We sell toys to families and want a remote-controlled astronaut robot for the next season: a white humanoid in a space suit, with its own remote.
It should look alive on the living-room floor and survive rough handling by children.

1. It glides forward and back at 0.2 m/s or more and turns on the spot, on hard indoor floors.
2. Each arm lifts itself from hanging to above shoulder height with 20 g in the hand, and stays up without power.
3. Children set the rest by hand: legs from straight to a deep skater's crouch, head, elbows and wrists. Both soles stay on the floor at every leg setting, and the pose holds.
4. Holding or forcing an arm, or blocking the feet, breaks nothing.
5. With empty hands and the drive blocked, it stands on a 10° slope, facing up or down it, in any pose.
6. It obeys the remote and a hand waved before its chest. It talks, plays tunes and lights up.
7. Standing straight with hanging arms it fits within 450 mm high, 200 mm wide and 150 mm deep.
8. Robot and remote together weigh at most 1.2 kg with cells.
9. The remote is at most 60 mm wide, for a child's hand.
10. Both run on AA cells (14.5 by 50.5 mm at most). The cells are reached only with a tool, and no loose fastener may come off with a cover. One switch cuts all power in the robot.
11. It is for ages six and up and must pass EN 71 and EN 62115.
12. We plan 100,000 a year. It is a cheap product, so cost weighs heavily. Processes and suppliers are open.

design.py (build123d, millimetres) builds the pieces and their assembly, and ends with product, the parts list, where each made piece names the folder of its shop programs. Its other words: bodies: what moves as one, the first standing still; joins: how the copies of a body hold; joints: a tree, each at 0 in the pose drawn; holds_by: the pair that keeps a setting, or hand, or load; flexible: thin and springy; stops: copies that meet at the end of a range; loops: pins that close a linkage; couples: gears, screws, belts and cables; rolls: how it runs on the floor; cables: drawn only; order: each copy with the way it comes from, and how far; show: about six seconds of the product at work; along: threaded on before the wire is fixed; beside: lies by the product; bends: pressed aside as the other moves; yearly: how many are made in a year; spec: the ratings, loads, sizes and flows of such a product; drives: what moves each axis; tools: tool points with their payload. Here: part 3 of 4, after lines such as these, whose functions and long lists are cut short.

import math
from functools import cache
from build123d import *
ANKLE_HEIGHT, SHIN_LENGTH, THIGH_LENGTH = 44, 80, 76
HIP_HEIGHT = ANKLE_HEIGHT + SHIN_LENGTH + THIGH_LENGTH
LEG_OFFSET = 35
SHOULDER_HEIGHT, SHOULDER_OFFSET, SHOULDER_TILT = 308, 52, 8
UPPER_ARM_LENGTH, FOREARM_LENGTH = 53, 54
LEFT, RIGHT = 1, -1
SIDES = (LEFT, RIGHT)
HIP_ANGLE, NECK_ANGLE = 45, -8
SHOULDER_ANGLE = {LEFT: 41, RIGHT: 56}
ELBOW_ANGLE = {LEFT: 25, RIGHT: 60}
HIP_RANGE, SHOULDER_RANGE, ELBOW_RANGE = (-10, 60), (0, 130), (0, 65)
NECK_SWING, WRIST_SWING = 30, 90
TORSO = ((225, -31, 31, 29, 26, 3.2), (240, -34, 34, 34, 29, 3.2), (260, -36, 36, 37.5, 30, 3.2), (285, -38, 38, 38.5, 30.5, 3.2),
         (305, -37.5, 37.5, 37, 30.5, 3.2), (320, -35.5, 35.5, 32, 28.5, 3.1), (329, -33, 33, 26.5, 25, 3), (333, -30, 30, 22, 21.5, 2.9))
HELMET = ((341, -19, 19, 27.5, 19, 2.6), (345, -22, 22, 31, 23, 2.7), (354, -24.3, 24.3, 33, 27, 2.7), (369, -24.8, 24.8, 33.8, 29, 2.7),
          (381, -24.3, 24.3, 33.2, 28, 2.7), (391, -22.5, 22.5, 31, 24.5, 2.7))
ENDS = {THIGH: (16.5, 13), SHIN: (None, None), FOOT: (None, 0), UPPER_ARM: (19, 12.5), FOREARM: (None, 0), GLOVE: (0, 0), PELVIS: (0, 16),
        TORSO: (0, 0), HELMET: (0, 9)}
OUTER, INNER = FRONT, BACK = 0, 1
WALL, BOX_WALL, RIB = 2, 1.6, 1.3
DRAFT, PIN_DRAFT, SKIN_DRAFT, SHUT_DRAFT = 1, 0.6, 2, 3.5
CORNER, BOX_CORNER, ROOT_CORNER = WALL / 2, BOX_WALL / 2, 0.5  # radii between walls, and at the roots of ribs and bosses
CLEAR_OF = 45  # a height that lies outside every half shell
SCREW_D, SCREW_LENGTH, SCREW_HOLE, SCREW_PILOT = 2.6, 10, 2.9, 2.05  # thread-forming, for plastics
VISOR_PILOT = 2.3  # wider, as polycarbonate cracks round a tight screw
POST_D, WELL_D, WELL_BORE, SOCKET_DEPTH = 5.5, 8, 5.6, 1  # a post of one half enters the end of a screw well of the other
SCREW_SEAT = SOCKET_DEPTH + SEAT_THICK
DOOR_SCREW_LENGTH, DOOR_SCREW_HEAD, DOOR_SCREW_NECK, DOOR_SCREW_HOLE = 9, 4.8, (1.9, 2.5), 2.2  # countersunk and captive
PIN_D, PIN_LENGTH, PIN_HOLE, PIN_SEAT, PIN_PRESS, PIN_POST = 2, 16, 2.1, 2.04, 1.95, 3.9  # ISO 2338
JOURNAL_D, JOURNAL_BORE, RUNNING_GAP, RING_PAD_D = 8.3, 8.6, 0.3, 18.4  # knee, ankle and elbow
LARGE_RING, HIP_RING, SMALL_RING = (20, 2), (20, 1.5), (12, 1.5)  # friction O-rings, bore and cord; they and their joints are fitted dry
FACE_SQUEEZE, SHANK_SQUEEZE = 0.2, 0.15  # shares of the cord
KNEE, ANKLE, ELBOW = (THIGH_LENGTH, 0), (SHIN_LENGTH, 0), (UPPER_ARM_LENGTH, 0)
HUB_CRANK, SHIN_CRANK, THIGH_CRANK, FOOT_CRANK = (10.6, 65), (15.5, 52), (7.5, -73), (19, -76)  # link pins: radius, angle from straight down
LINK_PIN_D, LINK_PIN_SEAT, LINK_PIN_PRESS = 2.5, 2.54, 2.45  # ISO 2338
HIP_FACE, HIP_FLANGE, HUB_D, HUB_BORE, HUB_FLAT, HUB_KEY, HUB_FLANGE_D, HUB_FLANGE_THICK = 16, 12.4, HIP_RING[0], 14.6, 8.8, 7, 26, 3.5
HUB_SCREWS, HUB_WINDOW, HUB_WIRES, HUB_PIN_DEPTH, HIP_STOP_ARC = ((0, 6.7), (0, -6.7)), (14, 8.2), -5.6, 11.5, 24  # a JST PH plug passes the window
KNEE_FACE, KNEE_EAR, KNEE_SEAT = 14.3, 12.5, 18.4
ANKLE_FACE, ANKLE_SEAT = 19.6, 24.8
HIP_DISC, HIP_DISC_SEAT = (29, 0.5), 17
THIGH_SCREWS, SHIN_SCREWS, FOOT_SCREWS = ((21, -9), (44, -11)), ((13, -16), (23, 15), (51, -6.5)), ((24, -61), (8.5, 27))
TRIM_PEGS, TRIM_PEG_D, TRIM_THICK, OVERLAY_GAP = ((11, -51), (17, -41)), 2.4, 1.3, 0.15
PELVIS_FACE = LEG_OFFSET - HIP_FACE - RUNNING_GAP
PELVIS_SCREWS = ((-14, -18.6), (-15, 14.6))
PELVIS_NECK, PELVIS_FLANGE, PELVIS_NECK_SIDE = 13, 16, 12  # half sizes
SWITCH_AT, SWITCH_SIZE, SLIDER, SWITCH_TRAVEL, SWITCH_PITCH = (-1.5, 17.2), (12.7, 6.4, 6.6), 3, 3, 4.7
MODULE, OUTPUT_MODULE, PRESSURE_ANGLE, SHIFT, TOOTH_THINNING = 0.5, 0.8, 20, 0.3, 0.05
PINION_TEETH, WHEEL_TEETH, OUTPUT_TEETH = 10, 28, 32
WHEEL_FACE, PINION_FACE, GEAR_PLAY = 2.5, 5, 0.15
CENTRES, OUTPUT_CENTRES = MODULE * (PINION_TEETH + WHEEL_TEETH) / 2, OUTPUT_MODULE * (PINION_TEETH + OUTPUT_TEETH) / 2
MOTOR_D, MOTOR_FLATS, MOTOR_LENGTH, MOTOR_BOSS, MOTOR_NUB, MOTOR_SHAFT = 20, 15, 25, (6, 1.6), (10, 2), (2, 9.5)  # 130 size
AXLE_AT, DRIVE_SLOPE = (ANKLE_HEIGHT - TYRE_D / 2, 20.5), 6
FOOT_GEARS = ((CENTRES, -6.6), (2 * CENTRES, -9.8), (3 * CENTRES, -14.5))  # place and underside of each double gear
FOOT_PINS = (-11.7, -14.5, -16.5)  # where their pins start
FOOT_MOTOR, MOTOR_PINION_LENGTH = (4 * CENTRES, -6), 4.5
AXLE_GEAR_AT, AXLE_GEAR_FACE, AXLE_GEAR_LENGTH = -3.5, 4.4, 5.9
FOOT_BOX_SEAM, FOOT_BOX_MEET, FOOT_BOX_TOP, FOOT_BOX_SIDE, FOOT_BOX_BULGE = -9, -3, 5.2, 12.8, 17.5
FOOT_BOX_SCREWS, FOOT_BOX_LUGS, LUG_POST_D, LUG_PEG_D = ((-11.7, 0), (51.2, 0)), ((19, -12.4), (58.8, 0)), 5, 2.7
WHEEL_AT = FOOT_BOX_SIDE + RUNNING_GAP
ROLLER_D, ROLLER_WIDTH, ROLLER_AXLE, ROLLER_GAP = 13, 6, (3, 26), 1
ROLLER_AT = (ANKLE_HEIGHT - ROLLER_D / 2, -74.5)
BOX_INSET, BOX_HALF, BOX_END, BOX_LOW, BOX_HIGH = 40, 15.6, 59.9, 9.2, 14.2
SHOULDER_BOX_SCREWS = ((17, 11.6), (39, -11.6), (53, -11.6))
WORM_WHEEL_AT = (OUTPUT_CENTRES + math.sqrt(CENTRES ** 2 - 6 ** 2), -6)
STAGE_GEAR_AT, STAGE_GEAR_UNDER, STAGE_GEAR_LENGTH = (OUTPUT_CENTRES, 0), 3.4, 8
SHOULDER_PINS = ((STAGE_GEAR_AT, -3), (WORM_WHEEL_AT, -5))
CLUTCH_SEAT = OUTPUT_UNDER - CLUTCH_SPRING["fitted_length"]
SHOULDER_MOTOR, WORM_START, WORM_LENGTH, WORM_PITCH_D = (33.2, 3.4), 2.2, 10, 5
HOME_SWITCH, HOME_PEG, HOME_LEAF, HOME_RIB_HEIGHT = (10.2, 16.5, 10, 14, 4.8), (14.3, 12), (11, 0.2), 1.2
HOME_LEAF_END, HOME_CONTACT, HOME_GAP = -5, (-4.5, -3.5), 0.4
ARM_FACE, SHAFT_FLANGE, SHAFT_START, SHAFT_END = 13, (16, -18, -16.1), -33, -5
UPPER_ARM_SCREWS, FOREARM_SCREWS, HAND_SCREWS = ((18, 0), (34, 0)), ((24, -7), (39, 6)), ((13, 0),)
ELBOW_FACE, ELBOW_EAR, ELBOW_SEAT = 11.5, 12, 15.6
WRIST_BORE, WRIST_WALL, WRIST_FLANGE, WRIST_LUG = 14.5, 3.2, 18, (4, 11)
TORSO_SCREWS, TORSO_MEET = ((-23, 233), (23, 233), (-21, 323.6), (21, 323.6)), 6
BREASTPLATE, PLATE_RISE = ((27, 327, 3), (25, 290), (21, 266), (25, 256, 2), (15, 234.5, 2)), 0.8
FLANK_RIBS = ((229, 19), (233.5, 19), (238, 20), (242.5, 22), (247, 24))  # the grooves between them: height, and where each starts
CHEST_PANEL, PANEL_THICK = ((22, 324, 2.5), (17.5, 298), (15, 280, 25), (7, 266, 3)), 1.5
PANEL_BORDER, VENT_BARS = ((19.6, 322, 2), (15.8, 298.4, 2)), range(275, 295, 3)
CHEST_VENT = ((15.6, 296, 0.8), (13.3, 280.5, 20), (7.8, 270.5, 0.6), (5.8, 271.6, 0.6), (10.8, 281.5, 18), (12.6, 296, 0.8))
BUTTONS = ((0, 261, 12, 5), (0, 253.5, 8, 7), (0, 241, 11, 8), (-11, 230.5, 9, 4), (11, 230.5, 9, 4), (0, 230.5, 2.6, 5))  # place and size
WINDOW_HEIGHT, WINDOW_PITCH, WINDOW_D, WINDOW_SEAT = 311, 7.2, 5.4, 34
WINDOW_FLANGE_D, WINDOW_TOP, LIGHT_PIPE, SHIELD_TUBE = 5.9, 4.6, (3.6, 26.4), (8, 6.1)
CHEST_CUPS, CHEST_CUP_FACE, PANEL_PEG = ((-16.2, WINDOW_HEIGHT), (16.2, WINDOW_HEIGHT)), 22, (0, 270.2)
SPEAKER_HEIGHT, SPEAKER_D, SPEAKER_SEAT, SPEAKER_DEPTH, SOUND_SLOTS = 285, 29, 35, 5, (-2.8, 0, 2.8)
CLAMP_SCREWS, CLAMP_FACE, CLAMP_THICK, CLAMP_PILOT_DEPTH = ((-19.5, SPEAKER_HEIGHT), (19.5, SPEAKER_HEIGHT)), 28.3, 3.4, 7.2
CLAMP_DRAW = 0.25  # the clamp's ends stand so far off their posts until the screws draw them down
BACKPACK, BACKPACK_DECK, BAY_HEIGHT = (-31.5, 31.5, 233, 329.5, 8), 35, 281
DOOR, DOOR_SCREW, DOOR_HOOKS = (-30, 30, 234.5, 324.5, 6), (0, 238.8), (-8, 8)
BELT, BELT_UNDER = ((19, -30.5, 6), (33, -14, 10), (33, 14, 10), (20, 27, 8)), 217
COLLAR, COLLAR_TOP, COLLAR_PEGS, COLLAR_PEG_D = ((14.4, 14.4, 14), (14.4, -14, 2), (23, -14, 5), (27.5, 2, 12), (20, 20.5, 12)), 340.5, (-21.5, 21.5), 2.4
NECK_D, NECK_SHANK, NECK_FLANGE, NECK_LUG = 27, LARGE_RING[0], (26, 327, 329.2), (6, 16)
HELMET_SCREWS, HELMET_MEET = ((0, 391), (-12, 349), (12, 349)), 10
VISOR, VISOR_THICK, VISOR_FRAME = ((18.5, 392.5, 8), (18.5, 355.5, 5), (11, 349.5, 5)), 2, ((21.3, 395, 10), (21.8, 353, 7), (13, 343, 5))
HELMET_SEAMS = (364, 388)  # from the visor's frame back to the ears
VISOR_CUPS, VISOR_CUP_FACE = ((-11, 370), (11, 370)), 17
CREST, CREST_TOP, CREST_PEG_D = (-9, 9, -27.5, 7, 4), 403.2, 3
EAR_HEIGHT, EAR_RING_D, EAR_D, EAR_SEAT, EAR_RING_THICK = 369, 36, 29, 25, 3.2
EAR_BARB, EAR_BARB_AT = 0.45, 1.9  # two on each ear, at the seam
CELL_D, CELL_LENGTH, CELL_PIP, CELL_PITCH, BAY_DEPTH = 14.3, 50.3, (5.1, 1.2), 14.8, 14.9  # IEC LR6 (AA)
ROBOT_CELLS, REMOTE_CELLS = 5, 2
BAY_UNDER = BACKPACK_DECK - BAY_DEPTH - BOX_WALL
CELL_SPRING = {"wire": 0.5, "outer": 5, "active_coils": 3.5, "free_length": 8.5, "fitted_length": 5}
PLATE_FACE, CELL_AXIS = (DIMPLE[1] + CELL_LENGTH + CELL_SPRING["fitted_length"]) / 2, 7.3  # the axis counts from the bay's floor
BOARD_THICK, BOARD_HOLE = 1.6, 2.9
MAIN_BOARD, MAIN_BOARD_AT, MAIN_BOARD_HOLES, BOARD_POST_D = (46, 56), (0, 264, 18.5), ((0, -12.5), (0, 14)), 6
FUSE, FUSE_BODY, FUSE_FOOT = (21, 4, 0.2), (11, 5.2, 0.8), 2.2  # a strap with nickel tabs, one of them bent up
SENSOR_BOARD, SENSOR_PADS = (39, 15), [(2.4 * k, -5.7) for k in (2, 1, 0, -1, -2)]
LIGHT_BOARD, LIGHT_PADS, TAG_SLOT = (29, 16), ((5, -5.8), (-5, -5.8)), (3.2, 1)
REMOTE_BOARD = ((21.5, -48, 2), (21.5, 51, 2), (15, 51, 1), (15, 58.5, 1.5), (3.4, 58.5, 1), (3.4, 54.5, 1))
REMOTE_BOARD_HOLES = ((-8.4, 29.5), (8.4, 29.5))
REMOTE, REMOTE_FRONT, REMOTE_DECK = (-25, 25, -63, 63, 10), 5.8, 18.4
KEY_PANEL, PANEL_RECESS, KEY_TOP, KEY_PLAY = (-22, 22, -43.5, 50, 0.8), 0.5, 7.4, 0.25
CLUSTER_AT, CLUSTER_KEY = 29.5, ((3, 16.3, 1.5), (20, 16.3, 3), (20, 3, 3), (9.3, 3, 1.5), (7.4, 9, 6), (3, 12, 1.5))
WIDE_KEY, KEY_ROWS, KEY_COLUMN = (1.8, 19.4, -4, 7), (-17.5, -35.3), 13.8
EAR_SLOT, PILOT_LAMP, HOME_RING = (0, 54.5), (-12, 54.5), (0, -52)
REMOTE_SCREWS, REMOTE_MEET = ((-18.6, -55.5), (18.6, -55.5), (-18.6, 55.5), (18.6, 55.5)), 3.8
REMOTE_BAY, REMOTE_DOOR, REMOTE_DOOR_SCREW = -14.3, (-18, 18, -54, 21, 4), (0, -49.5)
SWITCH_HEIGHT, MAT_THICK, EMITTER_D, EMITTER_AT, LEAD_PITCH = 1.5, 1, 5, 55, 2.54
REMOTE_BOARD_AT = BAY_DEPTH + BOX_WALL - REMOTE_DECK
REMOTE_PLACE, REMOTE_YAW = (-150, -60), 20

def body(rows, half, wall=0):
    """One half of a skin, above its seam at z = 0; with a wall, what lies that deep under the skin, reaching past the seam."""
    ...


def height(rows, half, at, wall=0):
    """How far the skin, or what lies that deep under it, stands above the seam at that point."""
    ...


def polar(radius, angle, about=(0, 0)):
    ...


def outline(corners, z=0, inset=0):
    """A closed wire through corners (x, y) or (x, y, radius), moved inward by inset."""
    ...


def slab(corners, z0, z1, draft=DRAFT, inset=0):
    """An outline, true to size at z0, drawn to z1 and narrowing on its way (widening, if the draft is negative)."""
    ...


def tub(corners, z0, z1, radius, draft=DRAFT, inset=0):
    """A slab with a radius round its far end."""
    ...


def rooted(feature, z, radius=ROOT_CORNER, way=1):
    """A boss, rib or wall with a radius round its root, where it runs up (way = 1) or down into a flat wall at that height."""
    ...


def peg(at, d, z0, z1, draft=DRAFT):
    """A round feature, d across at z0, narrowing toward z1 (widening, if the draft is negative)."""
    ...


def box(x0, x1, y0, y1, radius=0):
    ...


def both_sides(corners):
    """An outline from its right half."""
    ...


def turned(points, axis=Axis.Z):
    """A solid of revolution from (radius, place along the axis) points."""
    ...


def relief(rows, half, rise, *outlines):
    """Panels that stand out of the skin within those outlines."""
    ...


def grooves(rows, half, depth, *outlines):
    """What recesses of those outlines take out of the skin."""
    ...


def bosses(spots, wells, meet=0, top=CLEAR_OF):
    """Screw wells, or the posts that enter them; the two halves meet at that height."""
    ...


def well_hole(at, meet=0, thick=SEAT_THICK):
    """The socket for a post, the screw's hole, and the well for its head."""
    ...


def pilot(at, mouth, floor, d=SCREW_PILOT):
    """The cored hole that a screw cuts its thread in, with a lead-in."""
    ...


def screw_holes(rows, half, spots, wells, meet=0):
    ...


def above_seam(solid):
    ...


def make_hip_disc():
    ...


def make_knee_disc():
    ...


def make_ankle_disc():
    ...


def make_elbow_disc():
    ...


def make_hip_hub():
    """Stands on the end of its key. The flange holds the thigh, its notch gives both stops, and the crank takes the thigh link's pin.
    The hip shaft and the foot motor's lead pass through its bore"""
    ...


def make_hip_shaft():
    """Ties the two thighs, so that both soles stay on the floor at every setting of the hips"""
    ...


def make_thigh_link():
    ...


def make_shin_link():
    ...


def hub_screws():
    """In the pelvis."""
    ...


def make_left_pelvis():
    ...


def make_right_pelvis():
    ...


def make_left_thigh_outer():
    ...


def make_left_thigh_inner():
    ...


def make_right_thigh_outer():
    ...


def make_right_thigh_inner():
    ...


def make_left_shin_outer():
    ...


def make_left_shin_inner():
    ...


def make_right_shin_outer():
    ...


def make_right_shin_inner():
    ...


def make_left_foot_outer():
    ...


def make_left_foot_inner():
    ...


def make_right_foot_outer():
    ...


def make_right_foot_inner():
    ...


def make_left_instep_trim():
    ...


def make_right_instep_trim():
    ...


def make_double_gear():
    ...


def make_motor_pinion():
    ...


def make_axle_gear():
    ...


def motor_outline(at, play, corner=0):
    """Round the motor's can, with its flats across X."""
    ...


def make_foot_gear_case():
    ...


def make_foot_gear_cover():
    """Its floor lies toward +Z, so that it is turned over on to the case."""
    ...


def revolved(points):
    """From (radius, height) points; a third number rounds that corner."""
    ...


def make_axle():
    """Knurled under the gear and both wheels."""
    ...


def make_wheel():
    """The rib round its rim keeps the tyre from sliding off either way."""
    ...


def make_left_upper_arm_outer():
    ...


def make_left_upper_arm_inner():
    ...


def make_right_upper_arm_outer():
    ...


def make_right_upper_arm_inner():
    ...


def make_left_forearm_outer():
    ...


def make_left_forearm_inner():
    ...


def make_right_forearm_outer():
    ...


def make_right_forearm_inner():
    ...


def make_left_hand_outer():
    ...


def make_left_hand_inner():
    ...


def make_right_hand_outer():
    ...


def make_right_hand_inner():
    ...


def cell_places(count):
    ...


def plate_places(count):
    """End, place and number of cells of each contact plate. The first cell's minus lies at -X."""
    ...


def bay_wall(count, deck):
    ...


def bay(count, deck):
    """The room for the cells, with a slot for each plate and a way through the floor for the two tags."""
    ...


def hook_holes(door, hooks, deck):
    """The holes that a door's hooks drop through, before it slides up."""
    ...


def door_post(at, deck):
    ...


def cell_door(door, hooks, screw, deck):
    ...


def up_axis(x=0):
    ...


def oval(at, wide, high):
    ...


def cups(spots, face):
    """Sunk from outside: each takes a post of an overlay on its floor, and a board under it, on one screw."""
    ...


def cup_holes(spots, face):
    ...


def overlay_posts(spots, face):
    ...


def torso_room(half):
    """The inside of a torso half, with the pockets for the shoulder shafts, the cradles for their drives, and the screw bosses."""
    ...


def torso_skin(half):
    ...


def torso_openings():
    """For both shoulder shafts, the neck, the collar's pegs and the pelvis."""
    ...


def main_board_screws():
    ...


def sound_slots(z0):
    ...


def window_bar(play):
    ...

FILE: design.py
def make_torso_front():
    speaker, top = (0, SPEAKER_HEIGHT), TORSO[-1][0]
    stop = polar(NECK_LUG[0] / 2, -NECK_SWING, polar(NECK_LUG[1], 90 - NECK_SWING))[0]
    with BuildPart() as room:
        add(torso_room(FRONT))
        add([*(peg(at, POST_D, CLAMP_FACE, CLEAR_OF, -PIN_DRAFT) for at in CLAMP_SCREWS), *cups(CHEST_CUPS, CHEST_CUP_FACE),
             peg(speaker, SPEAKER_D + 3.4, SPEAKER_SEAT - 2.2, CLEAR_OF, -DRAFT) - peg(speaker, SPEAKER_D - 2.4, 0, CLEAR_OF + 1, PIN_DRAFT),
             *(slab(box(side * stop, side * (stop + 3), NECK_FLANGE[1] - 0.5, top), 10.8, CLEAR_OF, -PIN_DRAFT) for side in SIDES)], mode=Mode.SUBTRACT)  # the last two stop the head
        add(peg(speaker, SPEAKER_D + 0.4, SPEAKER_SEAT - 3, SPEAKER_SEAT))
    with BuildPart() as shell:
        add(torso_skin(FRONT))
        add(relief(TORSO, FRONT, PLATE_RISE, both_sides(BREASTPLATE)))
        add(relief(TORSO, FRONT, PLATE_RISE + 0.7, *(box(x - w / 2, x + w / 2, y - h / 2, y + h / 2, 1) for x, y, w, h in BUTTONS)))
        add(grooves(TORSO, FRONT, 0.5, *(box(side * x, side * 29, y - 0.7, y + 0.7) for y, x in FLANK_RIBS for side in SIDES)), mode=Mode.SUBTRACT)
        add(room.part, mode=Mode.SUBTRACT)
        add([*screw_holes(TORSO, FRONT, TORSO_SCREWS, False, TORSO_MEET), *(pilot(at, CLAMP_FACE, CLAMP_FACE + CLAMP_PILOT_DEPTH) for at in CLAMP_SCREWS),
             *cup_holes(CHEST_CUPS, CHEST_CUP_FACE), *torso_openings()], mode=Mode.SUBTRACT)
        add([slab(window_bar(0.7), 29, CLEAR_OF), *sound_slots(SPEAKER_SEAT), peg(PANEL_PEG, TRIM_PEG_D + 0.1, SPEAKER_SEAT + 1.5, CLEAR_OF, 0)], mode=Mode.SUBTRACT)
    return shell.part


def make_torso_back():
    """The main board stands on two long posts between the shoulder drives, with its sockets open to the front."""
    in_bay, board, floor = Pos(0, BAY_HEIGHT), -MAIN_BOARD_AT[2], BACKPACK_DECK - BAY_DEPTH
    posts = lambda top: [peg(at, BOARD_POST_D, board, top, -PIN_DRAFT) for at in main_board_screws()]
    with BuildPart() as room:
        add(torso_room(BACK))
        add([door_post(DOOR_SCREW, BACKPACK_DECK), *(rooted(post, BAY_UNDER) for post in posts(floor))], mode=Mode.SUBTRACT)
    with BuildPart() as shell:
        add(torso_skin(BACK))
        add(slab(box(*BACKPACK), 8, BACKPACK_DECK))
        fillet(shell.edges(Select.NEW), CORNER)
        add(room.part, mode=Mode.SUBTRACT)
        add([*bosses(TORSO_SCREWS, True, -TORSO_MEET, 2), *posts(2)])
        add([*screw_holes(TORSO, BACK, TORSO_SCREWS, True, -TORSO_MEET), in_bay * bay(ROBOT_CELLS, BACKPACK_DECK), *hook_holes(DOOR, DOOR_HOOKS, BACKPACK_DECK),
             pilot(DOOR_SCREW, BACKPACK_DECK, BACKPACK_DECK - DOOR_SCREW_LENGTH + 1.3), *torso_openings()], mode=Mode.SUBTRACT)
        add([hole for at in main_board_screws() for hole in (pilot(at, board, board + SCREW_LENGTH), peg(at, 3.2, board + SCREW_LENGTH - 0.4, floor + 1, -PIN_DRAFT))], mode=Mode.SUBTRACT)
    return shell.part


def make_battery_door():
    return cell_door(DOOR, DOOR_HOOKS, DOOR_SCREW, BACKPACK_DECK)


def make_chest_panel():
    under, face, speaker = PLATE_RISE + OVERLAY_GAP, PLATE_RISE + OVERLAY_GAP + PANEL_THICK, (0, SPEAKER_HEIGHT - 1)
    mirrored_pair = lambda corners: [[(side * x, *rest) for x, *rest in corners] for side in SIDES]
    with BuildPart() as below:
        add(body(TORSO, FRONT, -under))
        add([*overlay_posts(CHEST_CUPS, CHEST_CUP_FACE), slab(window_bar(-0.1), WINDOW_SEAT, CLEAR_OF, -PIN_DRAFT), peg(PANEL_PEG, TRIM_PEG_D, SPEAKER_SEAT + 1.8, CLEAR_OF, 0)], mode=Mode.SUBTRACT)
    with BuildPart() as panel:
        add(relief(TORSO, FRONT, face, both_sides(CHEST_PANEL)))
        add(relief(TORSO, FRONT, face + 0.8, oval(speaker, 15.5, 22))[0] - slab(oval(speaker, 11.5, 18), 30, CLEAR_OF + 1, -DRAFT))  # ring round the sound slots
        border, *vents = grooves(TORSO, FRONT, 0.5 - face, both_sides(PANEL_BORDER), *mirrored_pair(CHEST_VENT))
        bars = [slab(box(-20, 20, y, y + 1), 36, CLEAR_OF) for y in VENT_BARS]
        add([border - slab(both_sides(PANEL_BORDER), 25, CLEAR_OF + 1, DRAFT, 0.9), *(vent - bars for vent in vents)], mode=Mode.SUBTRACT)
        add(below.part, mode=Mode.SUBTRACT)
        add([*sound_slots(SPEAKER_SEAT), *(peg((k * WINDOW_PITCH, WINDOW_HEIGHT), WINDOW_D + 0.08, WINDOW_SEAT - 1, CLEAR_OF, PIN_DRAFT) for k in (-1, 0, 1)),
             *(pilot(at, CHEST_CUP_FACE + WALL, height(TORSO, FRONT, at)) for at in CHEST_CUPS)], mode=Mode.SUBTRACT)
    return panel.part


def window(*inside):
    """Dark, but clear to infrared."""
    r, flange = WINDOW_D / 2, WINDOW_FLANGE_D / 2
    with BuildPart() as lens:
        with BuildSketch(Plane.XZ):
            with BuildLine():
                Polyline((0, WINDOW_TOP), *inside, (flange, -1), (flange - 0.02, 0), (r - 0.01, 0), (r - 0.06, WINDOW_TOP - 0.6))
                TangentArc((0, WINDOW_TOP), (r - 0.06, WINDOW_TOP - 0.6), tangent=(1, 0))
            make_face()
        revolve(axis=Axis.Z)
        add(slab(box(-r, r, -WINDOW_D, -r - 0.05), -1, 1, -DRAFT), mode=Mode.SUBTRACT)  # a flat for the gate's scar
    return lens.part


def make_chest_window():
    r = WINDOW_D / 2
    return window((0, WINDOW_TOP - 1.3), (r - 1.3, WINDOW_TOP - 1.3), (r - 1.2, -1))


def make_receiver_window():
    """Its stem pipes the light of a wide field down to the receiver"""
    d, end = LIGHT_PIPE
    return window((0, end - WINDOW_SEAT), (d / 2, end - WINDOW_SEAT), (d / 2 + 0.5, -1))


def make_light_shield():
    """Black tubes from the sensor board up round the two outer windows: they keep the emitters' light from the receiver"""
    (d, hole), emitters = SHIELD_TUBE, [(side * WINDOW_PITCH, WINDOW_HEIGHT) for side in SIDES]
    with BuildPart() as shield:
        add([slab(window_bar(0.5), WINDOW_SEAT, WINDOW_SEAT - 1.2), *(peg(at, d, CHEST_CUP_FACE, WINDOW_SEAT - 1, -PIN_DRAFT) for at in emitters)])
        add([*(peg(at, hole, CHEST_CUP_FACE, WINDOW_SEAT, -PIN_DRAFT) for at in emitters),
             slab(oval((0, WINDOW_HEIGHT), WINDOW_FLANGE_D + 0.1, WINDOW_FLANGE_D + 0.5), WINDOW_SEAT - 2, WINDOW_SEAT, 0)], mode=Mode.SUBTRACT)
    return shield.part


def make_speaker_clamp():
    """A bar across the speaker's magnet"""
    with BuildPart() as clamp:
        add([slab(oval((0, 0), 2 * CLAMP_SCREWS[1][0] + 6.5, 8), -WALL, 0), peg((0, 0), 7.4, 0, SPEAKER_SEAT - SPEAKER_DEPTH - CLAMP_FACE + CLAMP_DRAW)])
        add([peg((x, 0), POST_D, -WALL, -CLAMP_THICK) for x, _ in CLAMP_SCREWS])
        add([peg((0, 0), 4, -WALL, 0.2), *(peg((x, 0), SCREW_HOLE, -CLAMP_THICK, 0, 0) for x, _ in CLAMP_SCREWS)], mode=Mode.SUBTRACT)
    return clamp.part


def make_belt():
    """A tray, open below, that lies between pelvis and torso."""
    top = TORSO[0][0] - 0.15
    with BuildPart() as belt:
        add(slab(both_sides(BELT), BELT_UNDER, top))
        chamfer(belt.edges().group_by(Axis.Z)[-1], 0.6)
        add([tub(both_sides(BELT), BELT_UNDER, top - 1.7, CORNER, inset=WALL),
             slab(box(-PELVIS_NECK_SIDE - 0.2, PELVIS_NECK_SIDE + 0.2, -PELVIS_FLANGE - 0.2, PELVIS_FLANGE + 0.2), top - 2, top, 0)], mode=Mode.SUBTRACT)
    return belt.part


def make_collar():
    """A horseshoe round the neck, open to the front; its two pegs stand in the torso's seam."""
    under = TORSO[-1][0] + 0.05
    with BuildPart() as collar:
        add(slab(both_sides(COLLAR), under, COLLAR_TOP, 3))
        fillet(collar.edges().group_by(Axis.Z)[-1], 1.2)
        add(tub([(x, y, max(r, 3)) for x, y, r in both_sides(COLLAR)], under, COLLAR_TOP - WALL, CORNER, inset=1.7), mode=Mode.SUBTRACT)
        add([rooted(peg((x, 0), COLLAR_PEG_D, under - 2.8, COLLAR_TOP - 1, -PIN_DRAFT), COLLAR_TOP - WALL) for x in COLLAR_PEGS])
    return collar.part


# ================================================================ Head

def ear_axis(side):
    return Axis((0, EAR_HEIGHT, 0), (side, 0, 0))


def helmet_half(half):
    wells, meet = half == BACK, HELMET_MEET if half == FRONT else -HELMET_MEET
    (flange, under, over), deck, r = NECK_FLANGE, TORSO[-1][0], NECK_SHANK / 2
    chin, base, ear, tip = HELMET[0][0], EAR_RING_D / 2 - 0.6, EAR_D / 2, EAR_SEAT + EAR_RING_THICK
    crown, hole = HELMET[-1][0] + ENDS[HELMET][1], CREST_PEG_D / 2 + 0.05
    with BuildPart() as room:
        add(body(HELMET, half, WALL))
        add(turned([(0, under - 1), (r - WALL, under - 1), (r - WALL, deck + WALL - 0.1), (NECK_D / 2 - WALL, deck + WALL + 0.1), (NECK_D / 2 - WALL, chin + 4), (0, chin + 4)], up_axis()))
        add([turned([(0, 15), (base - 1.4, 15), (base - WALL, EAR_SEAT - WALL - 0.1), (ear - WALL, EAR_SEAT - WALL), (ear - WALL, tip - 1.4), (0, tip - 0.3)], ear_axis(side)) for side in SIDES])
        add([*bosses(HELMET_SCREWS, wells, meet), *(cups(VISOR_CUPS, VISOR_CUP_FACE) if half == FRONT else [])], mode=Mode.SUBTRACT)
    with BuildPart() as shell:
        add(body(HELMET, half))
        if half == FRONT:
            add(grooves(HELMET, half, 0.5, *(box(side * 16, side * 30, y - 0.5, y + 0.5) for y in HELMET_SEAMS for side in SIDES)), mode=Mode.SUBTRACT)
        add(above_seam(turned([(0, under - 0.3), (flange / 2, under + 0.1), (flange / 2, over - 0.1), (r, over), (r, deck), (NECK_D / 2, deck + 0.15), (NECK_D / 2, chin + 1), (0, chin + 1)], up_axis())))
        add([above_seam(turned([(0, 18), (base, 18), (base, EAR_SEAT - 0.15), (ear, EAR_SEAT), (ear, tip - 0.4), (ear - 1.6, tip + 0.5), (7, tip + 0.9), (6.6, tip + 1.3), (0, tip + 1.6)],
                               ear_axis(side))) for side in SIDES])
        barb = [(ear - 1, EAR_SEAT + EAR_BARB_AT), (ear + EAR_BARB, EAR_SEAT + EAR_BARB_AT + 0.1), (ear - 0.1, tip - 0.4), (ear - 1, tip - 0.4)]
        add([solid for side in SIDES for solid in (turned(barb, ear_axis(side)) & slab(box(-40, 40, 340, 400), 0, 2, 0)).solids()])
        if half == FRONT:
            add(relief(HELMET, half, 1.7, both_sides(VISOR_FRAME))[0] - slab(both_sides(VISOR), 0, CLEAR_OF + 1, -DRAFT, -0.05))
            add(slab(box(-NECK_LUG[0] / 2, NECK_LUG[0] / 2, under + 0.1, over - 0.2), r, NECK_LUG[1], PIN_DRAFT))
        add(room.part, mode=Mode.SUBTRACT)
        if wells:
            add(bosses(HELMET_SCREWS, wells, meet, 2))
        add([*screw_holes(HELMET, half, HELMET_SCREWS, wells, meet), turned([(0, crown - 3), (hole, crown - 3), (hole, crown + 1), (0, crown + 1)], up_axis())], mode=Mode.SUBTRACT)
        if half == FRONT:
            add([*cup_holes(VISOR_CUPS, VISOR_CUP_FACE), slab(oval((0, VISOR_CUPS[0][1]), 11, 22), 26, CLEAR_OF)], mode=Mode.SUBTRACT)  # the lamps' window
    return shell.part


def make_helmet_front():
    return helmet_half(FRONT)

def make_helmet_back():
    return helmet_half(BACK)


def make_visor():
    with BuildPart() as below:
        add(body(HELMET, FRONT, -OVERLAY_GAP))
        add(overlay_posts(VISOR_CUPS, VISOR_CUP_FACE), mode=Mode.SUBTRACT)
    with BuildPart() as visor:
        add(relief(HELMET, FRONT, OVERLAY_GAP + VISOR_THICK, both_sides(VISOR)))
        add(below.part, mode=Mode.SUBTRACT)
        add([pilot(at, VISOR_CUP_FACE + WALL, height(HELMET, FRONT, at) - 0.3, VISOR_PILOT) for at in VISOR_CUPS], mode=Mode.SUBTRACT)
    return visor.part


def make_crest():
    """A hollow cap on the helmet's brow; its peg is cemented into the seam."""
    crown = HELMET[-1][0] + ENDS[HELMET][1]
    with BuildPart() as crest:
        add(slab(box(*CREST), crown - 6, CREST_TOP, 3))
        fillet(crest.edges().group_by(Axis.Z)[-1], 1.6)
        add(slab(box(*CREST), crown - 7, CREST_TOP - 1.4, 3, 1.4), mode=Mode.SUBTRACT)
        add([Plane.XZ.location * Rot(0, 180 * half, 0) * above_seam(body(HELMET, half, -OVERLAY_GAP)) for half in (FRONT, BACK)], mode=Mode.SUBTRACT)
        add(peg((0, 0), CREST_PEG_D, crown - 2.2, CREST_TOP - 1, -PIN_DRAFT))
    return crest.part


def make_ear_ring():
    inside, recess, out = EAR_D / 2 + 0.1, EAR_D / 2 + EAR_BARB + 0.15, EAR_RING_D / 2
    with BuildPart() as ring:
        with BuildSketch(Plane.XZ):
            with BuildLine():
                Polyline((out - 2, EAR_RING_THICK), (recess + 0.03, EAR_RING_THICK), (recess, EAR_BARB_AT), (inside, EAR_BARB_AT), (inside + 0.02, 0.5), (inside + 0.4, 0),
                         (out, 0), (out - 0.05, EAR_RING_THICK - 1.9))
                RadiusArc((out - 0.05, EAR_RING_THICK - 1.9), (out - 2, EAR_RING_THICK), -2)
            make_face()
        revolve(axis=Axis.Z)
    return ring.part


# ================================================================ Remote

def keys():
    """The outlines of the thirteen keys."""
    cluster = [[(a * x, CLUSTER_AT + b * y, r) for x, y, r in CLUSTER_KEY] for a in SIDES for b in SIDES]
    x0, x1, y0, y1 = WIDE_KEY
    return [oval((0, CLUSTER_AT), 11, 16), *cluster, *(box(side * x0, side * x1, y0, y1, 3.5) for side in SIDES), *(oval((0, y), 11, 12) for y in KEY_ROWS),
            *(box(side * KEY_COLUMN - 5.6, side * KEY_COLUMN + 5.6, y - 6, y + 6, 3) for side in SIDES for y in KEY_ROWS)]


def key_places():
    return [(0, CLUSTER_AT), *((a * KEY_COLUMN, CLUSTER_AT + b * 10) for a in SIDES for b in SIDES), *((side * sum(WIDE_KEY[:2]) / 2, sum(WIDE_KEY[2:]) / 2) for side in SIDES),
            *((0, y) for y in KEY_ROWS), *((side * KEY_COLUMN, y) for side in SIDES for y in KEY_ROWS)]


def remote_tray(high, radius):
    with BuildPart() as tray:
        add(slab(box(*REMOTE), 0, high, SKIN_DRAFT))
        fillet(tray.edges().group_by(Axis.Z)[-1], radius)
    return tray.part


def remote_room(high, radius):
    with BuildPart() as room:
        add(slab(box(*REMOTE), -0.5, high - WALL, SKIN_DRAFT, WALL))
        fillet(room.edges().group_by(Axis.Z)[-1], radius)
    return room.part


def emitter_hole():
    return turned([(0, 58), (EMITTER_D / 2 + 0.2, 58), (EMITTER_D / 2 + 0.2, 65), (0, 65)], up_axis())


def make_remote_front():
    panel = REMOTE_FRONT - PANEL_RECESS
    with BuildPart() as room:
        add(remote_room(panel, 0.5))
        add(bosses(REMOTE_SCREWS, False, -REMOTE_MEET), mode=Mode.SUBTRACT)
    with BuildPart() as shell:
        add(remote_tray(REMOTE_FRONT, 2))
        add(room.part, mode=Mode.SUBTRACT)
        add(bosses(REMOTE_SCREWS, False, -REMOTE_MEET, 2))
        add([slab(box(*KEY_PANEL), panel, 8, -5), slab(oval(EAR_SLOT, 12, 3), panel - 0.4, 8, -5),
             peg(HOME_RING, 10, panel, 8, -5) - peg(HOME_RING, 7.6, panel, 9, 5)], mode=Mode.SUBTRACT)
        add([*(slab(corners, 2, 8, 0, -KEY_PLAY) for corners in keys()), peg(PILOT_LAMP, 3.4, 2, 8, 0), emitter_hole(),
             *(pilot(at, -REMOTE_MEET - SOCKET_DEPTH, panel - WALL) for at in REMOTE_SCREWS)], mode=Mode.SUBTRACT)
    return shell.part


def make_remote_back():
    in_bay, face, ceiling, posts = Pos(0, REMOTE_BAY) * turn(90), -REMOTE_BOARD_AT, REMOTE_DECK - WALL, REMOTE_BOARD_HOLES
    with BuildPart() as room:
        add(remote_room(REMOTE_DECK, 2.2))
        add([in_bay * rooted(bay_wall(REMOTE_CELLS, REMOTE_DECK), ceiling, CORNER), rooted(door_post(REMOTE_DOOR_SCREW, REMOTE_DECK), ceiling), *bosses(REMOTE_SCREWS, True, REMOTE_MEET),
             *(rooted(peg(at, POST_D, face, CLEAR_OF, -PIN_DRAFT), ceiling) for at in posts)], mode=Mode.SUBTRACT)
    with BuildPart() as shell:
        add(remote_tray(REMOTE_DECK, 4))
        add(room.part, mode=Mode.SUBTRACT)
        add([*(well_hole(at, REMOTE_MEET) for at in REMOTE_SCREWS), in_bay * bay(REMOTE_CELLS, REMOTE_DECK), *hook_holes(REMOTE_DOOR, DOOR_HOOKS, REMOTE_DECK),
             pilot(REMOTE_DOOR_SCREW, REMOTE_DECK, REMOTE_DECK - DOOR_SCREW_LENGTH + 1.3), *(pilot(at, face, ceiling) for at in posts), emitter_hole()], mode=Mode.SUBTRACT)
    return shell.part


def make_remote_door():
    return cell_door(REMOTE_DOOR, DOOR_HOOKS, REMOTE_DOOR_SCREW, REMOTE_DECK)


def make_key_mat():
    """Hollow keys on one web; a stem in each stands on its switch."""
    web, board = REMOTE_FRONT - PANEL_RECESS - WALL - 0.05, REMOTE_BOARD_AT + BOARD_THICK
    with BuildPart() as mat:
        add(slab(box(-21.6, 21.6, -43, 48, 2), web - MAT_THICK, web))
        add([slab(corners, web, KEY_TOP, 3) for corners in keys()])
        fillet(mat.edges().group_by(Axis.Z)[-1], 0.8)
        add([slab([(x, y, max(r, 1.9)) for x, y, r in corners], web - MAT_THICK, KEY_TOP - 1.6, 3, 1.4) for corners in keys()], mode=Mode.SUBTRACT)
        add([peg(at, 2.8, board + SWITCH_HEIGHT + 0.25, KEY_TOP - 1, -3) for at in key_places()])
        add([peg((x, y), 2, board, web - 0.5, -3) for x in (-19.8, 19.8) for y in (-26.4, -8, 10, CLUSTER_AT)])  # feet
    return mat.part


# ================================================================ Boards

def centred(wide, high):
    return box(-wide / 2, wide / 2, -high / 2, high / 2, 2)


def bare_board(corners, holes, slots=()):
    with BuildPart() as board:
        with BuildSketch():
            make_face(outline(corners).edges())
            with Locations(*holes):
                Circle(BOARD_HOLE / 2, mode=Mode.SUBTRACT)
            for at in slots:
                with Locations(at):
                    SlotOverall(*TAG_SLOT, mode=Mode.SUBTRACT)
        extrude(amount=BOARD_THICK)
    return board.part


def remote_tags():
    """Where the tags of the two end contacts pass through the remote's board."""
    return [(y, REMOTE_BAY + end * (PLATE_FACE + 0.47)) for end, y, cells in plate_places(REMOTE_CELLS) if cells == 1]


def make_main_board():
    return bare_board(centred(*MAIN_BOARD), MAIN_BOARD_HOLES)


def make_sensor_board():
    return bare_board(centred(*SENSOR_BOARD), [(x, 0) for x, _ in CHEST_CUPS])


def make_light_board():
    return bare_board(centred(*LIGHT_BOARD), [(x, 0) for x, _ in VISOR_CUPS])


def make_remote_board():
    return bare_board(both_sides(REMOTE_BOARD), REMOTE_BOARD_HOLES, remote_tags())


# ================================================================ Bought parts

def make_screw():
    r = SCREW_D / 2
    return revolved([(0, -SCREW_LENGTH), (0.25, -SCREW_LENGTH), (r, 2.08 - SCREW_LENGTH), (r, 0), (2.45, 0), (2.45, 1.25), (1.65, 2.16), (0, 2.16)])


def make_door_screw():
    """Its thread is wound through the door once; the neck then keeps it there."""
    r, head, (d, neck), tip = SCREW_D / 2, DOOR_SCREW_HEAD / 2, DOOR_SCREW_NECK, -DOOR_SCREW_LENGTH
    return revolved([(0, tip), (r - 0.4, tip), (r, tip + 0.8), (r, -neck), (d / 2, -neck), (d / 2, d / 2 - head), (head, 0), (0, 0)])


def dowel(d, length):
    end = d / 10
    return revolved([(0, 0), (d / 2 - end, 0), (d / 2, end), (d / 2, length - end), (d / 2 - end, length), (0, length)])


def make_pin():
    return dowel(PIN_D, PIN_LENGTH)


def make_link_pin():
    return dowel(LINK_PIN_D, PIN_LENGTH)


def make_roller_axle():
    return dowel(*ROLLER_AXLE)


def make_large_friction_ring():
    return Torus(sum(LARGE_RING) / 2, LARGE_RING[1] / 2)


def make_hip_friction_ring():
    return Torus(sum(HIP_RING) / 2, HIP_RING[1] / 2)


def make_small_friction_ring():
    return Torus(sum(SMALL_RING) / 2, SMALL_RING[1] / 2)


def make_cell():
    r, (pip, high) = CELL_D / 2, CELL_PIP
    can = CELL_LENGTH - high
    return revolved([(0, 0), (r - 0.4, 0), (r, 0.5), (r, can - 0.5), (r - 0.4, can), (pip / 2, can), (pip / 2, CELL_LENGTH), (0, CELL_LENGTH)])


def motor_can():
    with BuildPart() as motor:
        extrude(motor_outline(0, 0), amount=MOTOR_LENGTH, dir=(0, 0, -1))
        add([peg((0, 0), MOTOR_BOSS[0], 0, MOTOR_BOSS[1], 0), peg((0, 0), MOTOR_NUB[0], -MOTOR_LENGTH, -MOTOR_LENGTH - MOTOR_NUB[1], 0),
             *(slab(box(-0.2, 0.2, side * 6.2, side * 7.8), -MOTOR_LENGTH, -MOTOR_LENGTH - 2.4, 0) for side in SIDES)])
        add(peg((0, 0), MOTOR_SHAFT[0] + 0.06, -MOTOR_LENGTH - 1, MOTOR_BOSS[1], 0), mode=Mode.SUBTRACT)
    return motor.part


def make_foot_motor():
    return motor_can()


def make_shoulder_motor():
    return motor_can()


def motor_rotor():
    return revolved([(0, -MOTOR_LENGTH - 0.9), (MOTOR_SHAFT[0] / 2, -MOTOR_LENGTH - 0.9), (MOTOR_SHAFT[0] / 2, MOTOR_SHAFT[1] - 0.2), (MOTOR_SHAFT[0] / 2 - 0.2, MOTOR_SHAFT[1]), (0, MOTOR_SHAFT[1])])


def make_foot_motor_shaft():
    return motor_rotor()


def make_shoulder_motor_shaft():
    return motor_rotor()


def make_speaker():
    r = SPEAKER_D / 2
    return revolved([(0, -SPEAKER_DEPTH), (6.5, -SPEAKER_DEPTH), (6.5, -2.8), (r - 2, -2.4), (r, -1.8), (r, 0), (r - 1.6, 0), (5, -1.4), (0, -0.6)])


def make_infrared_emitter():
    r = EMITTER_D / 2
    with BuildPart() as emitter:
        add([peg((0, 0), EMITTER_D + 0.8, 0, 1, 0), peg((0, 0), EMITTER_D, 1, 8.6, 0)])
        fillet(emitter.edges().group_by(Axis.Z)[-1], r - 0.1)
        add([slab(box(side * LEAD_PITCH / 2 - 0.3, side * LEAD_PITCH / 2 + 0.3, -0.3, 0.3), 0, -4.5, 0) for side in SIDES])
    return emitter.part


def make_fuse():
    """Lies along -X from its bent tab."""
    (long, wide, thick), (body_long, body_wide, body_thick) = FUSE, FUSE_BODY
    with BuildPart() as fuse:
        add([slab(box(-long, 0, -wide / 2, wide / 2), 0, thick, 0), slab(box(-thick, 0, -wide / 2, wide / 2), 0, FUSE_FOOT, 0),
             slab(box(-(long + body_long) / 2, -(long - body_long) / 2, -body_wide / 2, body_wide / 2), 0, body_thick, 0)])
    return fuse.part


def make_power_switch():
    long, deep, wide = SWITCH_SIZE
    with BuildPart() as switch:
        Box(long, deep, wide)
        with Locations((0, deep / 2, 0)):
            Box(SLIDER + SWITCH_TRAVEL, deep, SLIDER + 0.1, mode=Mode.SUBTRACT)
        with Locations(*((x, -deep / 2 - 1.5, 0) for x in (-SWITCH_PITCH, 0, SWITCH_PITCH))):
            Box(0.5, 3, 1.2)
    return switch.part


def make_power_slider():
    return Box(SLIDER, 8.2, SLIDER, align=(Align.CENTER, Align.MIN, Align.CENTER))


def make_home_switch():
    """With its fixed leaf, whose contact point lies outside the cam's sweep. The leaves are long, as the cam of the right arm sweeps them from the root."""
    *sizes, high = HOME_SWITCH
    x, thick = HOME_LEAF
    with BuildPart() as switch:
        add([slab(box(*sizes), 0, high, 0), slab(box(x + 0.95, x + 0.95 + thick, HOME_LEAF_END, sizes[2]), 1.6, 4.4, 0)])
        add(slab(box(x + thick + HOME_GAP, x + 0.95, *HOME_CONTACT), 2.5, 3.5, 0))
        add(peg(HOME_PEG, 2, 0, high, 0), mode=Mode.SUBTRACT)
    return switch.part


def make_home_switch_leaf():
    x, thick = HOME_LEAF
    with BuildPart() as leaf:
        add(slab(box(x, x + thick, HOME_LEAF_END, HOME_SWITCH[2]), 1.6, 4.4, 0))
    return leaf.part



def crank_angle(centre, radius, pin, length, hand):
    """The angle at which a crank about centre stands, when a link of that length ties it to the pin."""
    span = math.dist(centre, pin)
    toward = math.degrees(math.atan2(pin[1] - centre[1], pin[0] - centre[0]))
    return toward + hand * math.degrees(math.acos((span ** 2 + radius ** 2 - length ** 2) / (2 * span * radius)))


def leg_angles(hip):
    """Knee and ankle for that hip angle."""
    knee = crank_angle(KNEE, SHIN_CRANK[0], polar(HUB_CRANK[0], HUB_CRANK[1] + hip), THIGH_LINK, -1) % 360 - SHIN_CRANK[1]
    ankle = FOOT_CRANK[1] + 360 - crank_angle(ANKLE, FOOT_CRANK[0], polar(THIGH_CRANK[0], THIGH_CRANK[1] - knee), SHIN_LINK, 1) % 360
    return knee, ankle


def turn(angle):
    return Rot(0, 0, angle)


def facing(way, at=(0, 0), z=0, angle=0):
    """A place for a piece whose axis points along +Z (way = 1) or -Z, that far out from the seam."""
    return Pos(*at, way * z) * turn(angle) * Rot(90 - 90 * way, 0, 0)


THIGH_LINK = math.dist(polar(*HUB_CRANK), polar(*SHIN_CRANK, KNEE))
SHIN_LINK = math.dist(polar(*THIGH_CRANK), polar(*FOOT_CRANK, ANKLE))
KNEE_ANGLE, ANKLE_ANGLE = leg_angles(HIP_ANGLE)
KNEE_RANGE, ANKLE_RANGE = zip(*(leg_angles(end) for end in HIP_RANGE))
LIMB = Plane(origin=(0, 0, 0), x_dir=(0, 0, -1), z_dir=(1, 0, 0)).location  # X down, Y back, Z to the left
foot = {side: Pos(side * LEG_OFFSET, 0, ANKLE_HEIGHT) * LIMB for side in SIDES}
shin = {side: foot[side] * turn(ANKLE_ANGLE) * Pos(-SHIN_LENGTH, 0) for side in SIDES}
thigh = {side: shin[side] * turn(-KNEE_ANGLE) * Pos(-THIGH_LENGTH, 0) for side in SIDES}
hip = {side: thigh[side] * turn(HIP_ANGLE) for side in SIDES}
pelvis = hip[LEFT] * Pos(0, 0, -LEG_OFFSET)
trunk = pelvis * LIMB.inverse() * Pos(0, 0, -HIP_HEIGHT)
chest = trunk * Plane.XZ.location  # X to the left, Y up, Z forward
back = chest * Rot(0, 180, 0)
face = trunk * turn(NECK_ANGLE) * Plane.XZ.location
shoulder = {side: trunk * Pos(side * SHOULDER_OFFSET, 0, SHOULDER_HEIGHT) * Rot(0, -side * SHOULDER_TILT, 0) * LIMB for side in SIDES}
arm = {side: shoulder[side] * turn(-SHOULDER_ANGLE[side]) for side in SIDES}
forearm = {side: arm[side] * Pos(UPPER_ARM_LENGTH, 0) * turn(-ELBOW_ANGLE[side]) for side in SIDES}
hand = {side: forearm[side] * Pos(FOREARM_LENGTH, 0) for side in SIDES}
remote = Pos(*REMOTE_PLACE, -REMOTE[2]) * turn(REMOTE_YAW) * Plane.XZ.location
remote_back = remote * Rot(0, 180, 0)
foot_drive = {side: foot[side] * Pos(*AXLE_AT) * turn(-90 - DRIVE_SLOPE) for side in SIDES}
shoulder_drive = {side: shoulder[side] * facing(side, z=-BOX_INSET) for side in SIDES}
foot_motor = {side: foot_drive[side] * facing(-1, (FOOT_MOTOR[0], 0), -FOOT_MOTOR[1]) for side in SIDES}
shoulder_motor = {side: shoulder_drive[side] * Plane(origin=(*SHOULDER_MOTOR, 0), x_dir=(0, 0, 1), z_dir=(-1, 0, 0)).location for side in SIDES}
switch = pelvis * Pos(*SWITCH_AT)
main_board, sensor_board = chest * Pos(*MAIN_BOARD_AT), chest * Pos(0, WINDOW_HEIGHT, CHEST_CUP_FACE - BOARD_THICK)
light_board, remote_board = face * Pos(0, VISOR_CUPS[0][1], VISOR_CUP_FACE - BOARD_THICK), remote * Pos(0, 0, REMOTE_BOARD_AT)
speaker = chest * Pos(0, SPEAKER_HEIGHT, SPEAKER_SEAT)
bays = {"robot": (back * Pos(0, BAY_HEIGHT, BACKPACK_DECK - BAY_DEPTH), ROBOT_CELLS),
        "remote": (remote_back * Pos(0, REMOTE_BAY, REMOTE_DECK - BAY_DEPTH) * turn(90), REMOTE_CELLS)}

fuse = bays["robot"][0] * Pos(PLATE_FACE, cell_places(ROBOT_CELLS)[-1], -BOX_WALL) * Rot(180, 0, 0)  # under the bay's floor, on the plus contact's tag


def meshing(angle, count, toward=0):
    """The angle of a pinion that lies that way from a wheel standing at that angle."""
    return (toward + 180 + 180 / PINION_TEETH - (angle - toward) * count / PINION_TEETH) % 360


def foot_train():
    """The angles of the three double gears and of the motor's pinion."""
    angles = [0]
    for _ in range(len(FOOT_GEARS) + 1):
        angles.append(meshing(angles[-1], WHEEL_TEETH))
    return angles[1:]


def shoulder_train(side):
    """The angles of the stage gear, the worm wheel and the worm."""
    stage = meshing(-side * SHOULDER_ANGLE[side], OUTPUT_TEETH)
    wheel = meshing(stage, WHEEL_TEETH, math.degrees(math.atan2(WORM_WHEEL_AT[1], WORM_WHEEL_AT[0] - OUTPUT_CENTRES)))
    return stage, wheel, -90 - 360 * (SHOULDER_MOTOR[0] - WORM_START - WORM_WHEEL_AT[0]) / (math.pi * MODULE) - WHEEL_TEETH * (wheel - 90)


def between(a, b):
    return Pos(*a) * turn(math.degrees(math.atan2(b[1] - a[1], b[0] - a[0])))


def screwed(place, way, spots, z=SCREW_SEAT):
    return [place * facing(way, at, z) for at in spots]


def per_side(**places):
    """A table of places by (what they belong to, side)."""
    return {(key, side): find(side) for key, find in places.items() for side in SIDES}


stage_gear = {side: shoulder_drive[side] * facing(1, STAGE_GEAR_AT, STAGE_GEAR_UNDER, shoulder_train(side)[0]) for side in SIDES}
thigh_link = {side: thigh[side] * between(polar(HUB_CRANK[0], HUB_CRANK[1] + HIP_ANGLE), polar(SHIN_CRANK[0], SHIN_CRANK[1] + KNEE_ANGLE, KNEE)) for side in SIDES}
shin_link = {side: shin[side] * between(polar(THIGH_CRANK[0], THIGH_CRANK[1] - KNEE_ANGLE), polar(FOOT_CRANK[0], FOOT_CRANK[1] - ANKLE_ANGLE, ANKLE)) for side in SIDES}
PIN_MIDDLE, ALONG_X = Pos(0, 0, -PIN_LENGTH / 2), Rot(0, 90, 0)

# Pieces that are used in several places, by where they belong.
DOUBLE_GEARS = per_side(foot=lambda s: [foot_drive[s] * facing(1, (x, 0), under, angle) for (x, under), angle in zip(FOOT_GEARS, foot_train())],
                        shoulder=lambda s: [shoulder_drive[s] * facing(1, WORM_WHEEL_AT, -WHEEL_FACE / 2, shoulder_train(s)[1])])
PINS = per_side(foot_drive=lambda s: [foot_drive[s] * Pos(x, 0, start) for (x, _), start in zip(FOOT_GEARS, FOOT_PINS)],
                shoulder_drive=lambda s: [shoulder_drive[s] * Pos(*at, start) for at, start in SHOULDER_PINS])
LINK_PINS = per_side(hub=lambda s: [hip[s] * facing(s, polar(*HUB_CRANK), -HUB_PIN_DEPTH)], thigh=lambda s: [thigh[s] * Pos(*polar(*THIGH_CRANK, KNEE)) * PIN_MIDDLE],
                     shin=lambda s: [shin[s] * Pos(*polar(*SHIN_CRANK)) * PIN_MIDDLE], foot=lambda s: [foot[s] * Pos(*polar(*FOOT_CRANK)) * PIN_MIDDLE])
WHEELS = per_side(foot=lambda s: [foot_drive[s] * facing(way, z=WHEEL_AT) for way in SIDES])
ROLLERS = per_side(foot=lambda s: [foot[s] * facing(way, ROLLER_AT, 0.5) for way in SIDES])
RING_RISE = RUNNING_GAP - (0.5 - FACE_SQUEEZE) * SMALL_RING[1]
SMALL_RINGS = per_side(elbow=lambda s: [arm[s] * facing(s, ELBOW, ELBOW_FACE + RING_RISE)], wrist=lambda s: [hand[s] * Pos(-WRIST_WALL / 2, 0) * ALONG_X],
                       knee=lambda s: [thigh[s] * facing(s, KNEE, KNEE_FACE + RING_RISE)], ankle=lambda s: [shin[s] * facing(-s, ANKLE, ANKLE_FACE + RING_RISE)])
CELLS = {key: [at * Pos((-1) ** k * (CELL_SPRING["fitted_length"] - PLATE_FACE), y, CELL_AXIS) * Rot(0, (-1) ** k * 90, 0) for k, y in enumerate(cell_places(count))]
         for key, (at, count) in bays.items()}
END_CONTACTS, LINK_CONTACTS = ({key: [at * Pos(end * PLATE_FACE, y) * turn(90 - 90 * end) for end, y, n in plate_places(count) if n == cells] for key, (at, count) in bays.items()}
                               for cells in (1, 2))
SCREWS = {
    **per_side(foot_drive=lambda s: screwed(foot_drive[s], 1, FOOT_BOX_SCREWS, SCREW_SEAT + FOOT_BOX_MEET), shoulder_drive=lambda s: screwed(shoulder_drive[s], -1, SHOULDER_BOX_SCREWS),
               hub=lambda s: screwed(pelvis, -s, hub_screws(), HUB_KEY + WALL - PELVIS_FACE), thigh=lambda s: screwed(thigh[s], -s, THIGH_SCREWS),
               shin=lambda s: screwed(shin[s], -s, [*SHIN_SCREWS, (0, 0)]), foot=lambda s: screwed(foot[s], -s, [*FOOT_SCREWS, (0, 0)]),
               clutch=lambda s: screwed(arm[s], -s, [(0, 0)], BOX_INSET - CLUTCH_SEAT + WALL),
               shaft=lambda s: screwed(arm[s], s, [(0, 0)], SHAFT_END + WALL), arm=lambda s: screwed(arm[s], -s, UPPER_ARM_SCREWS),
               forearm=lambda s: screwed(forearm[s], -s, [*FOREARM_SCREWS, (0, 0)]), hand=lambda s: screwed(hand[s], -s, HAND_SCREWS)),
    "pelvis": screwed(pelvis, -1, PELVIS_SCREWS), "torso": screwed(chest, -1, TORSO_SCREWS, SCREW_SEAT - TORSO_MEET),
    "chest panel": screwed(chest, -1, CHEST_CUPS, BOARD_THICK - CHEST_CUP_FACE), "speaker": screwed(chest, -1, CLAMP_SCREWS, CLAMP_THICK + CLAMP_DRAW - CLAMP_FACE),
    "main board": screwed(main_board, 1, MAIN_BOARD_HOLES, BOARD_THICK),
    "helmet": screwed(face, -1, HELMET_SCREWS, SCREW_SEAT - HELMET_MEET), "visor": screwed(face, -1, VISOR_CUPS, BOARD_THICK - VISOR_CUP_FACE),
    "remote": screwed(remote_back, 1, REMOTE_SCREWS, REMOTE_MEET + SCREW_SEAT), "remote board": screwed(remote_board, 1, REMOTE_BOARD_HOLES, BOARD_THICK)}
DOOR_SCREWS = {"robot": screwed(back, 1, [DOOR_SCREW], BACKPACK_DECK + WALL), "remote": screwed(remote_back, 1, [REMOTE_DOOR_SCREW], REMOTE_DECK + WALL)}


def every(table):
    return [place for places in table.values() for place in places]


if __name__ == "__main__":
    screw, pin, double_gear = make_screw(), make_pin(), make_double_gear()
    assembly = Compound(children=[
        chest * make_torso_front(),  # Torso front-1
        back * make_torso_back(),  # Torso back-1
        chest * make_chest_panel(),  # Chest panel-1
        *[chest * Pos(s * WINDOW_PITCH, WINDOW_HEIGHT, WINDOW_SEAT) * make_chest_window() for s in SIDES],  # Chest window
        chest * Pos(0, WINDOW_HEIGHT, WINDOW_SEAT) * make_receiver_window(),  # Receiver window-1
        chest * make_light_shield(),  # Light shield-1
        fuse * make_fuse(),  # Fuse-1
        back * make_battery_door(),  # Battery door-1
        trunk * make_belt(),  # Belt-1
        trunk * make_collar(),  # Collar-1
        pelvis * make_left_pelvis(),  # Left pelvis-1
        pelvis * make_right_pelvis(),  # Right pelvis-1
        switch * make_power_switch(),  # Power switch-1
        switch * Pos(-SWITCH_TRAVEL / 2, 0.05) * make_power_slider(),  # Power slider-1
        main_board * make_main_board(),  # Main board-1
        sensor_board * make_sensor_board(),  # Sensor board-1
        speaker * make_speaker(),  # Speaker-1
        chest * Pos(0, SPEAKER_HEIGHT, CLAMP_FACE - CLAMP_DRAW) * make_speaker_clamp(),  # Speaker clamp-1
        face * make_helmet_front(),  # Helmet front-1
        face * Rot(0, 180, 0) * make_helmet_back(),  # Helmet back-1
        face * make_visor(),  # Visor-1
        trunk * turn(NECK_ANGLE) * make_crest(),  # Crest-1
        light_board * make_light_board(),  # Light board-1
        *[face * Pos(s * EAR_SEAT, EAR_HEIGHT) * Rot(0, s * 90, 0) * make_ear_ring() for s in SIDES],  # Ear ring
        arm[LEFT] * make_left_upper_arm_outer(),  # Left upper arm outer-1
        arm[LEFT] * make_left_upper_arm_inner(),  # Left upper arm inner-1
        arm[RIGHT] * make_right_upper_arm_outer(),  # Right upper arm outer-1
        arm[RIGHT] * make_right_upper_arm_inner(),  # Right upper arm inner-1
        forearm[LEFT] * make_left_forearm_outer(),  # Left forearm outer-1
        forearm[LEFT] * make_left_forearm_inner(),  # Left forearm inner-1
        forearm[RIGHT] * make_right_forearm_outer(),  # Right forearm outer-1
        forearm[RIGHT] * make_right_forearm_inner(),  # Right forearm inner-1
        hand[LEFT] * make_left_hand_outer(),  # Left hand outer-1
        hand[LEFT] * make_left_hand_inner(),  # Left hand inner-1
        hand[RIGHT] * make_right_hand_outer(),  # Right hand outer-1
        hand[RIGHT] * make_right_hand_inner(),  # Right hand inner-1
        thigh[LEFT] * make_left_thigh_outer(),  # Left thigh outer-1
        thigh[LEFT] * make_left_thigh_inner(),  # Left thigh inner-1
        thigh[RIGHT] * make_right_thigh_outer(),  # Right thigh outer-1
        thigh[RIGHT] * make_right_thigh_inner(),  # Right thigh inner-1
        shin[LEFT] * make_left_shin_outer(),  # Left shin outer-1
        shin[LEFT] * make_left_shin_inner(),  # Left shin inner-1
        shin[RIGHT] * make_right_shin_outer(),  # Right shin outer-1
        shin[RIGHT] * make_right_shin_inner(),  # Right shin inner-1
        foot[LEFT] * make_left_foot_outer(),  # Left foot outer-1
        foot[LEFT] * make_left_foot_inner(),  # Left foot inner-1
        foot[RIGHT] * make_right_foot_outer(),  # Right foot outer-1
        foot[RIGHT] * make_right_foot_inner(),  # Right foot inner-1
        *[foot[s] * make_left_instep_trim() for s in SIDES],  # Left instep trim
        *[foot[s] * make_right_instep_trim() for s in SIDES],  # Right instep trim
        *[forearm[s] * facing(s, z=ELBOW_SEAT) * make_elbow_disc() for s in SIDES],  # Elbow disc
        *[thigh[s] * facing(s, HIP_DISC, HIP_DISC_SEAT) * make_hip_disc() for s in SIDES],  # Hip disc
        *[shin[s] * facing(s, z=KNEE_SEAT) * make_knee_disc() for s in SIDES],  # Knee disc
        *[foot[s] * facing(s, z=ANKLE_SEAT) * make_ankle_disc() for s in SIDES],  # Ankle disc
        *[pelvis * facing(s, z=PELVIS_FACE - HUB_KEY, angle=HUB_CRANK[1]) * make_hip_hub() for s in SIDES],  # Hip hub
        thigh[LEFT] * Pos(0, 0, -LEG_OFFSET) * make_hip_shaft(),  # Hip shaft-1
        *[thigh_link[s] * make_thigh_link() for s in SIDES],  # Thigh link
        *[shin_link[s] * make_shin_link() for s in SIDES],  # Shin link
        *[foot_drive[s] * make_foot_gear_case() for s in SIDES],  # Foot gear case
        *[foot_drive[s] * facing(-1) * make_foot_gear_cover() for s in SIDES],  # Foot gear cover
        *[foot_motor[s] * facing(1, z=MOTOR_SHAFT[1] - MOTOR_PINION_LENGTH, angle=-foot_train()[-1]) * make_motor_pinion() for s in SIDES],  # Motor pinion
        *[foot_drive[s] * Pos(0, 0, AXLE_GEAR_AT) * make_axle_gear() for s in SIDES],  # Axle gear
        *[foot_drive[s] * make_axle() for s in SIDES],  # Axle
        *[place * make_wheel() for place in every(WHEELS)],  # Wheel
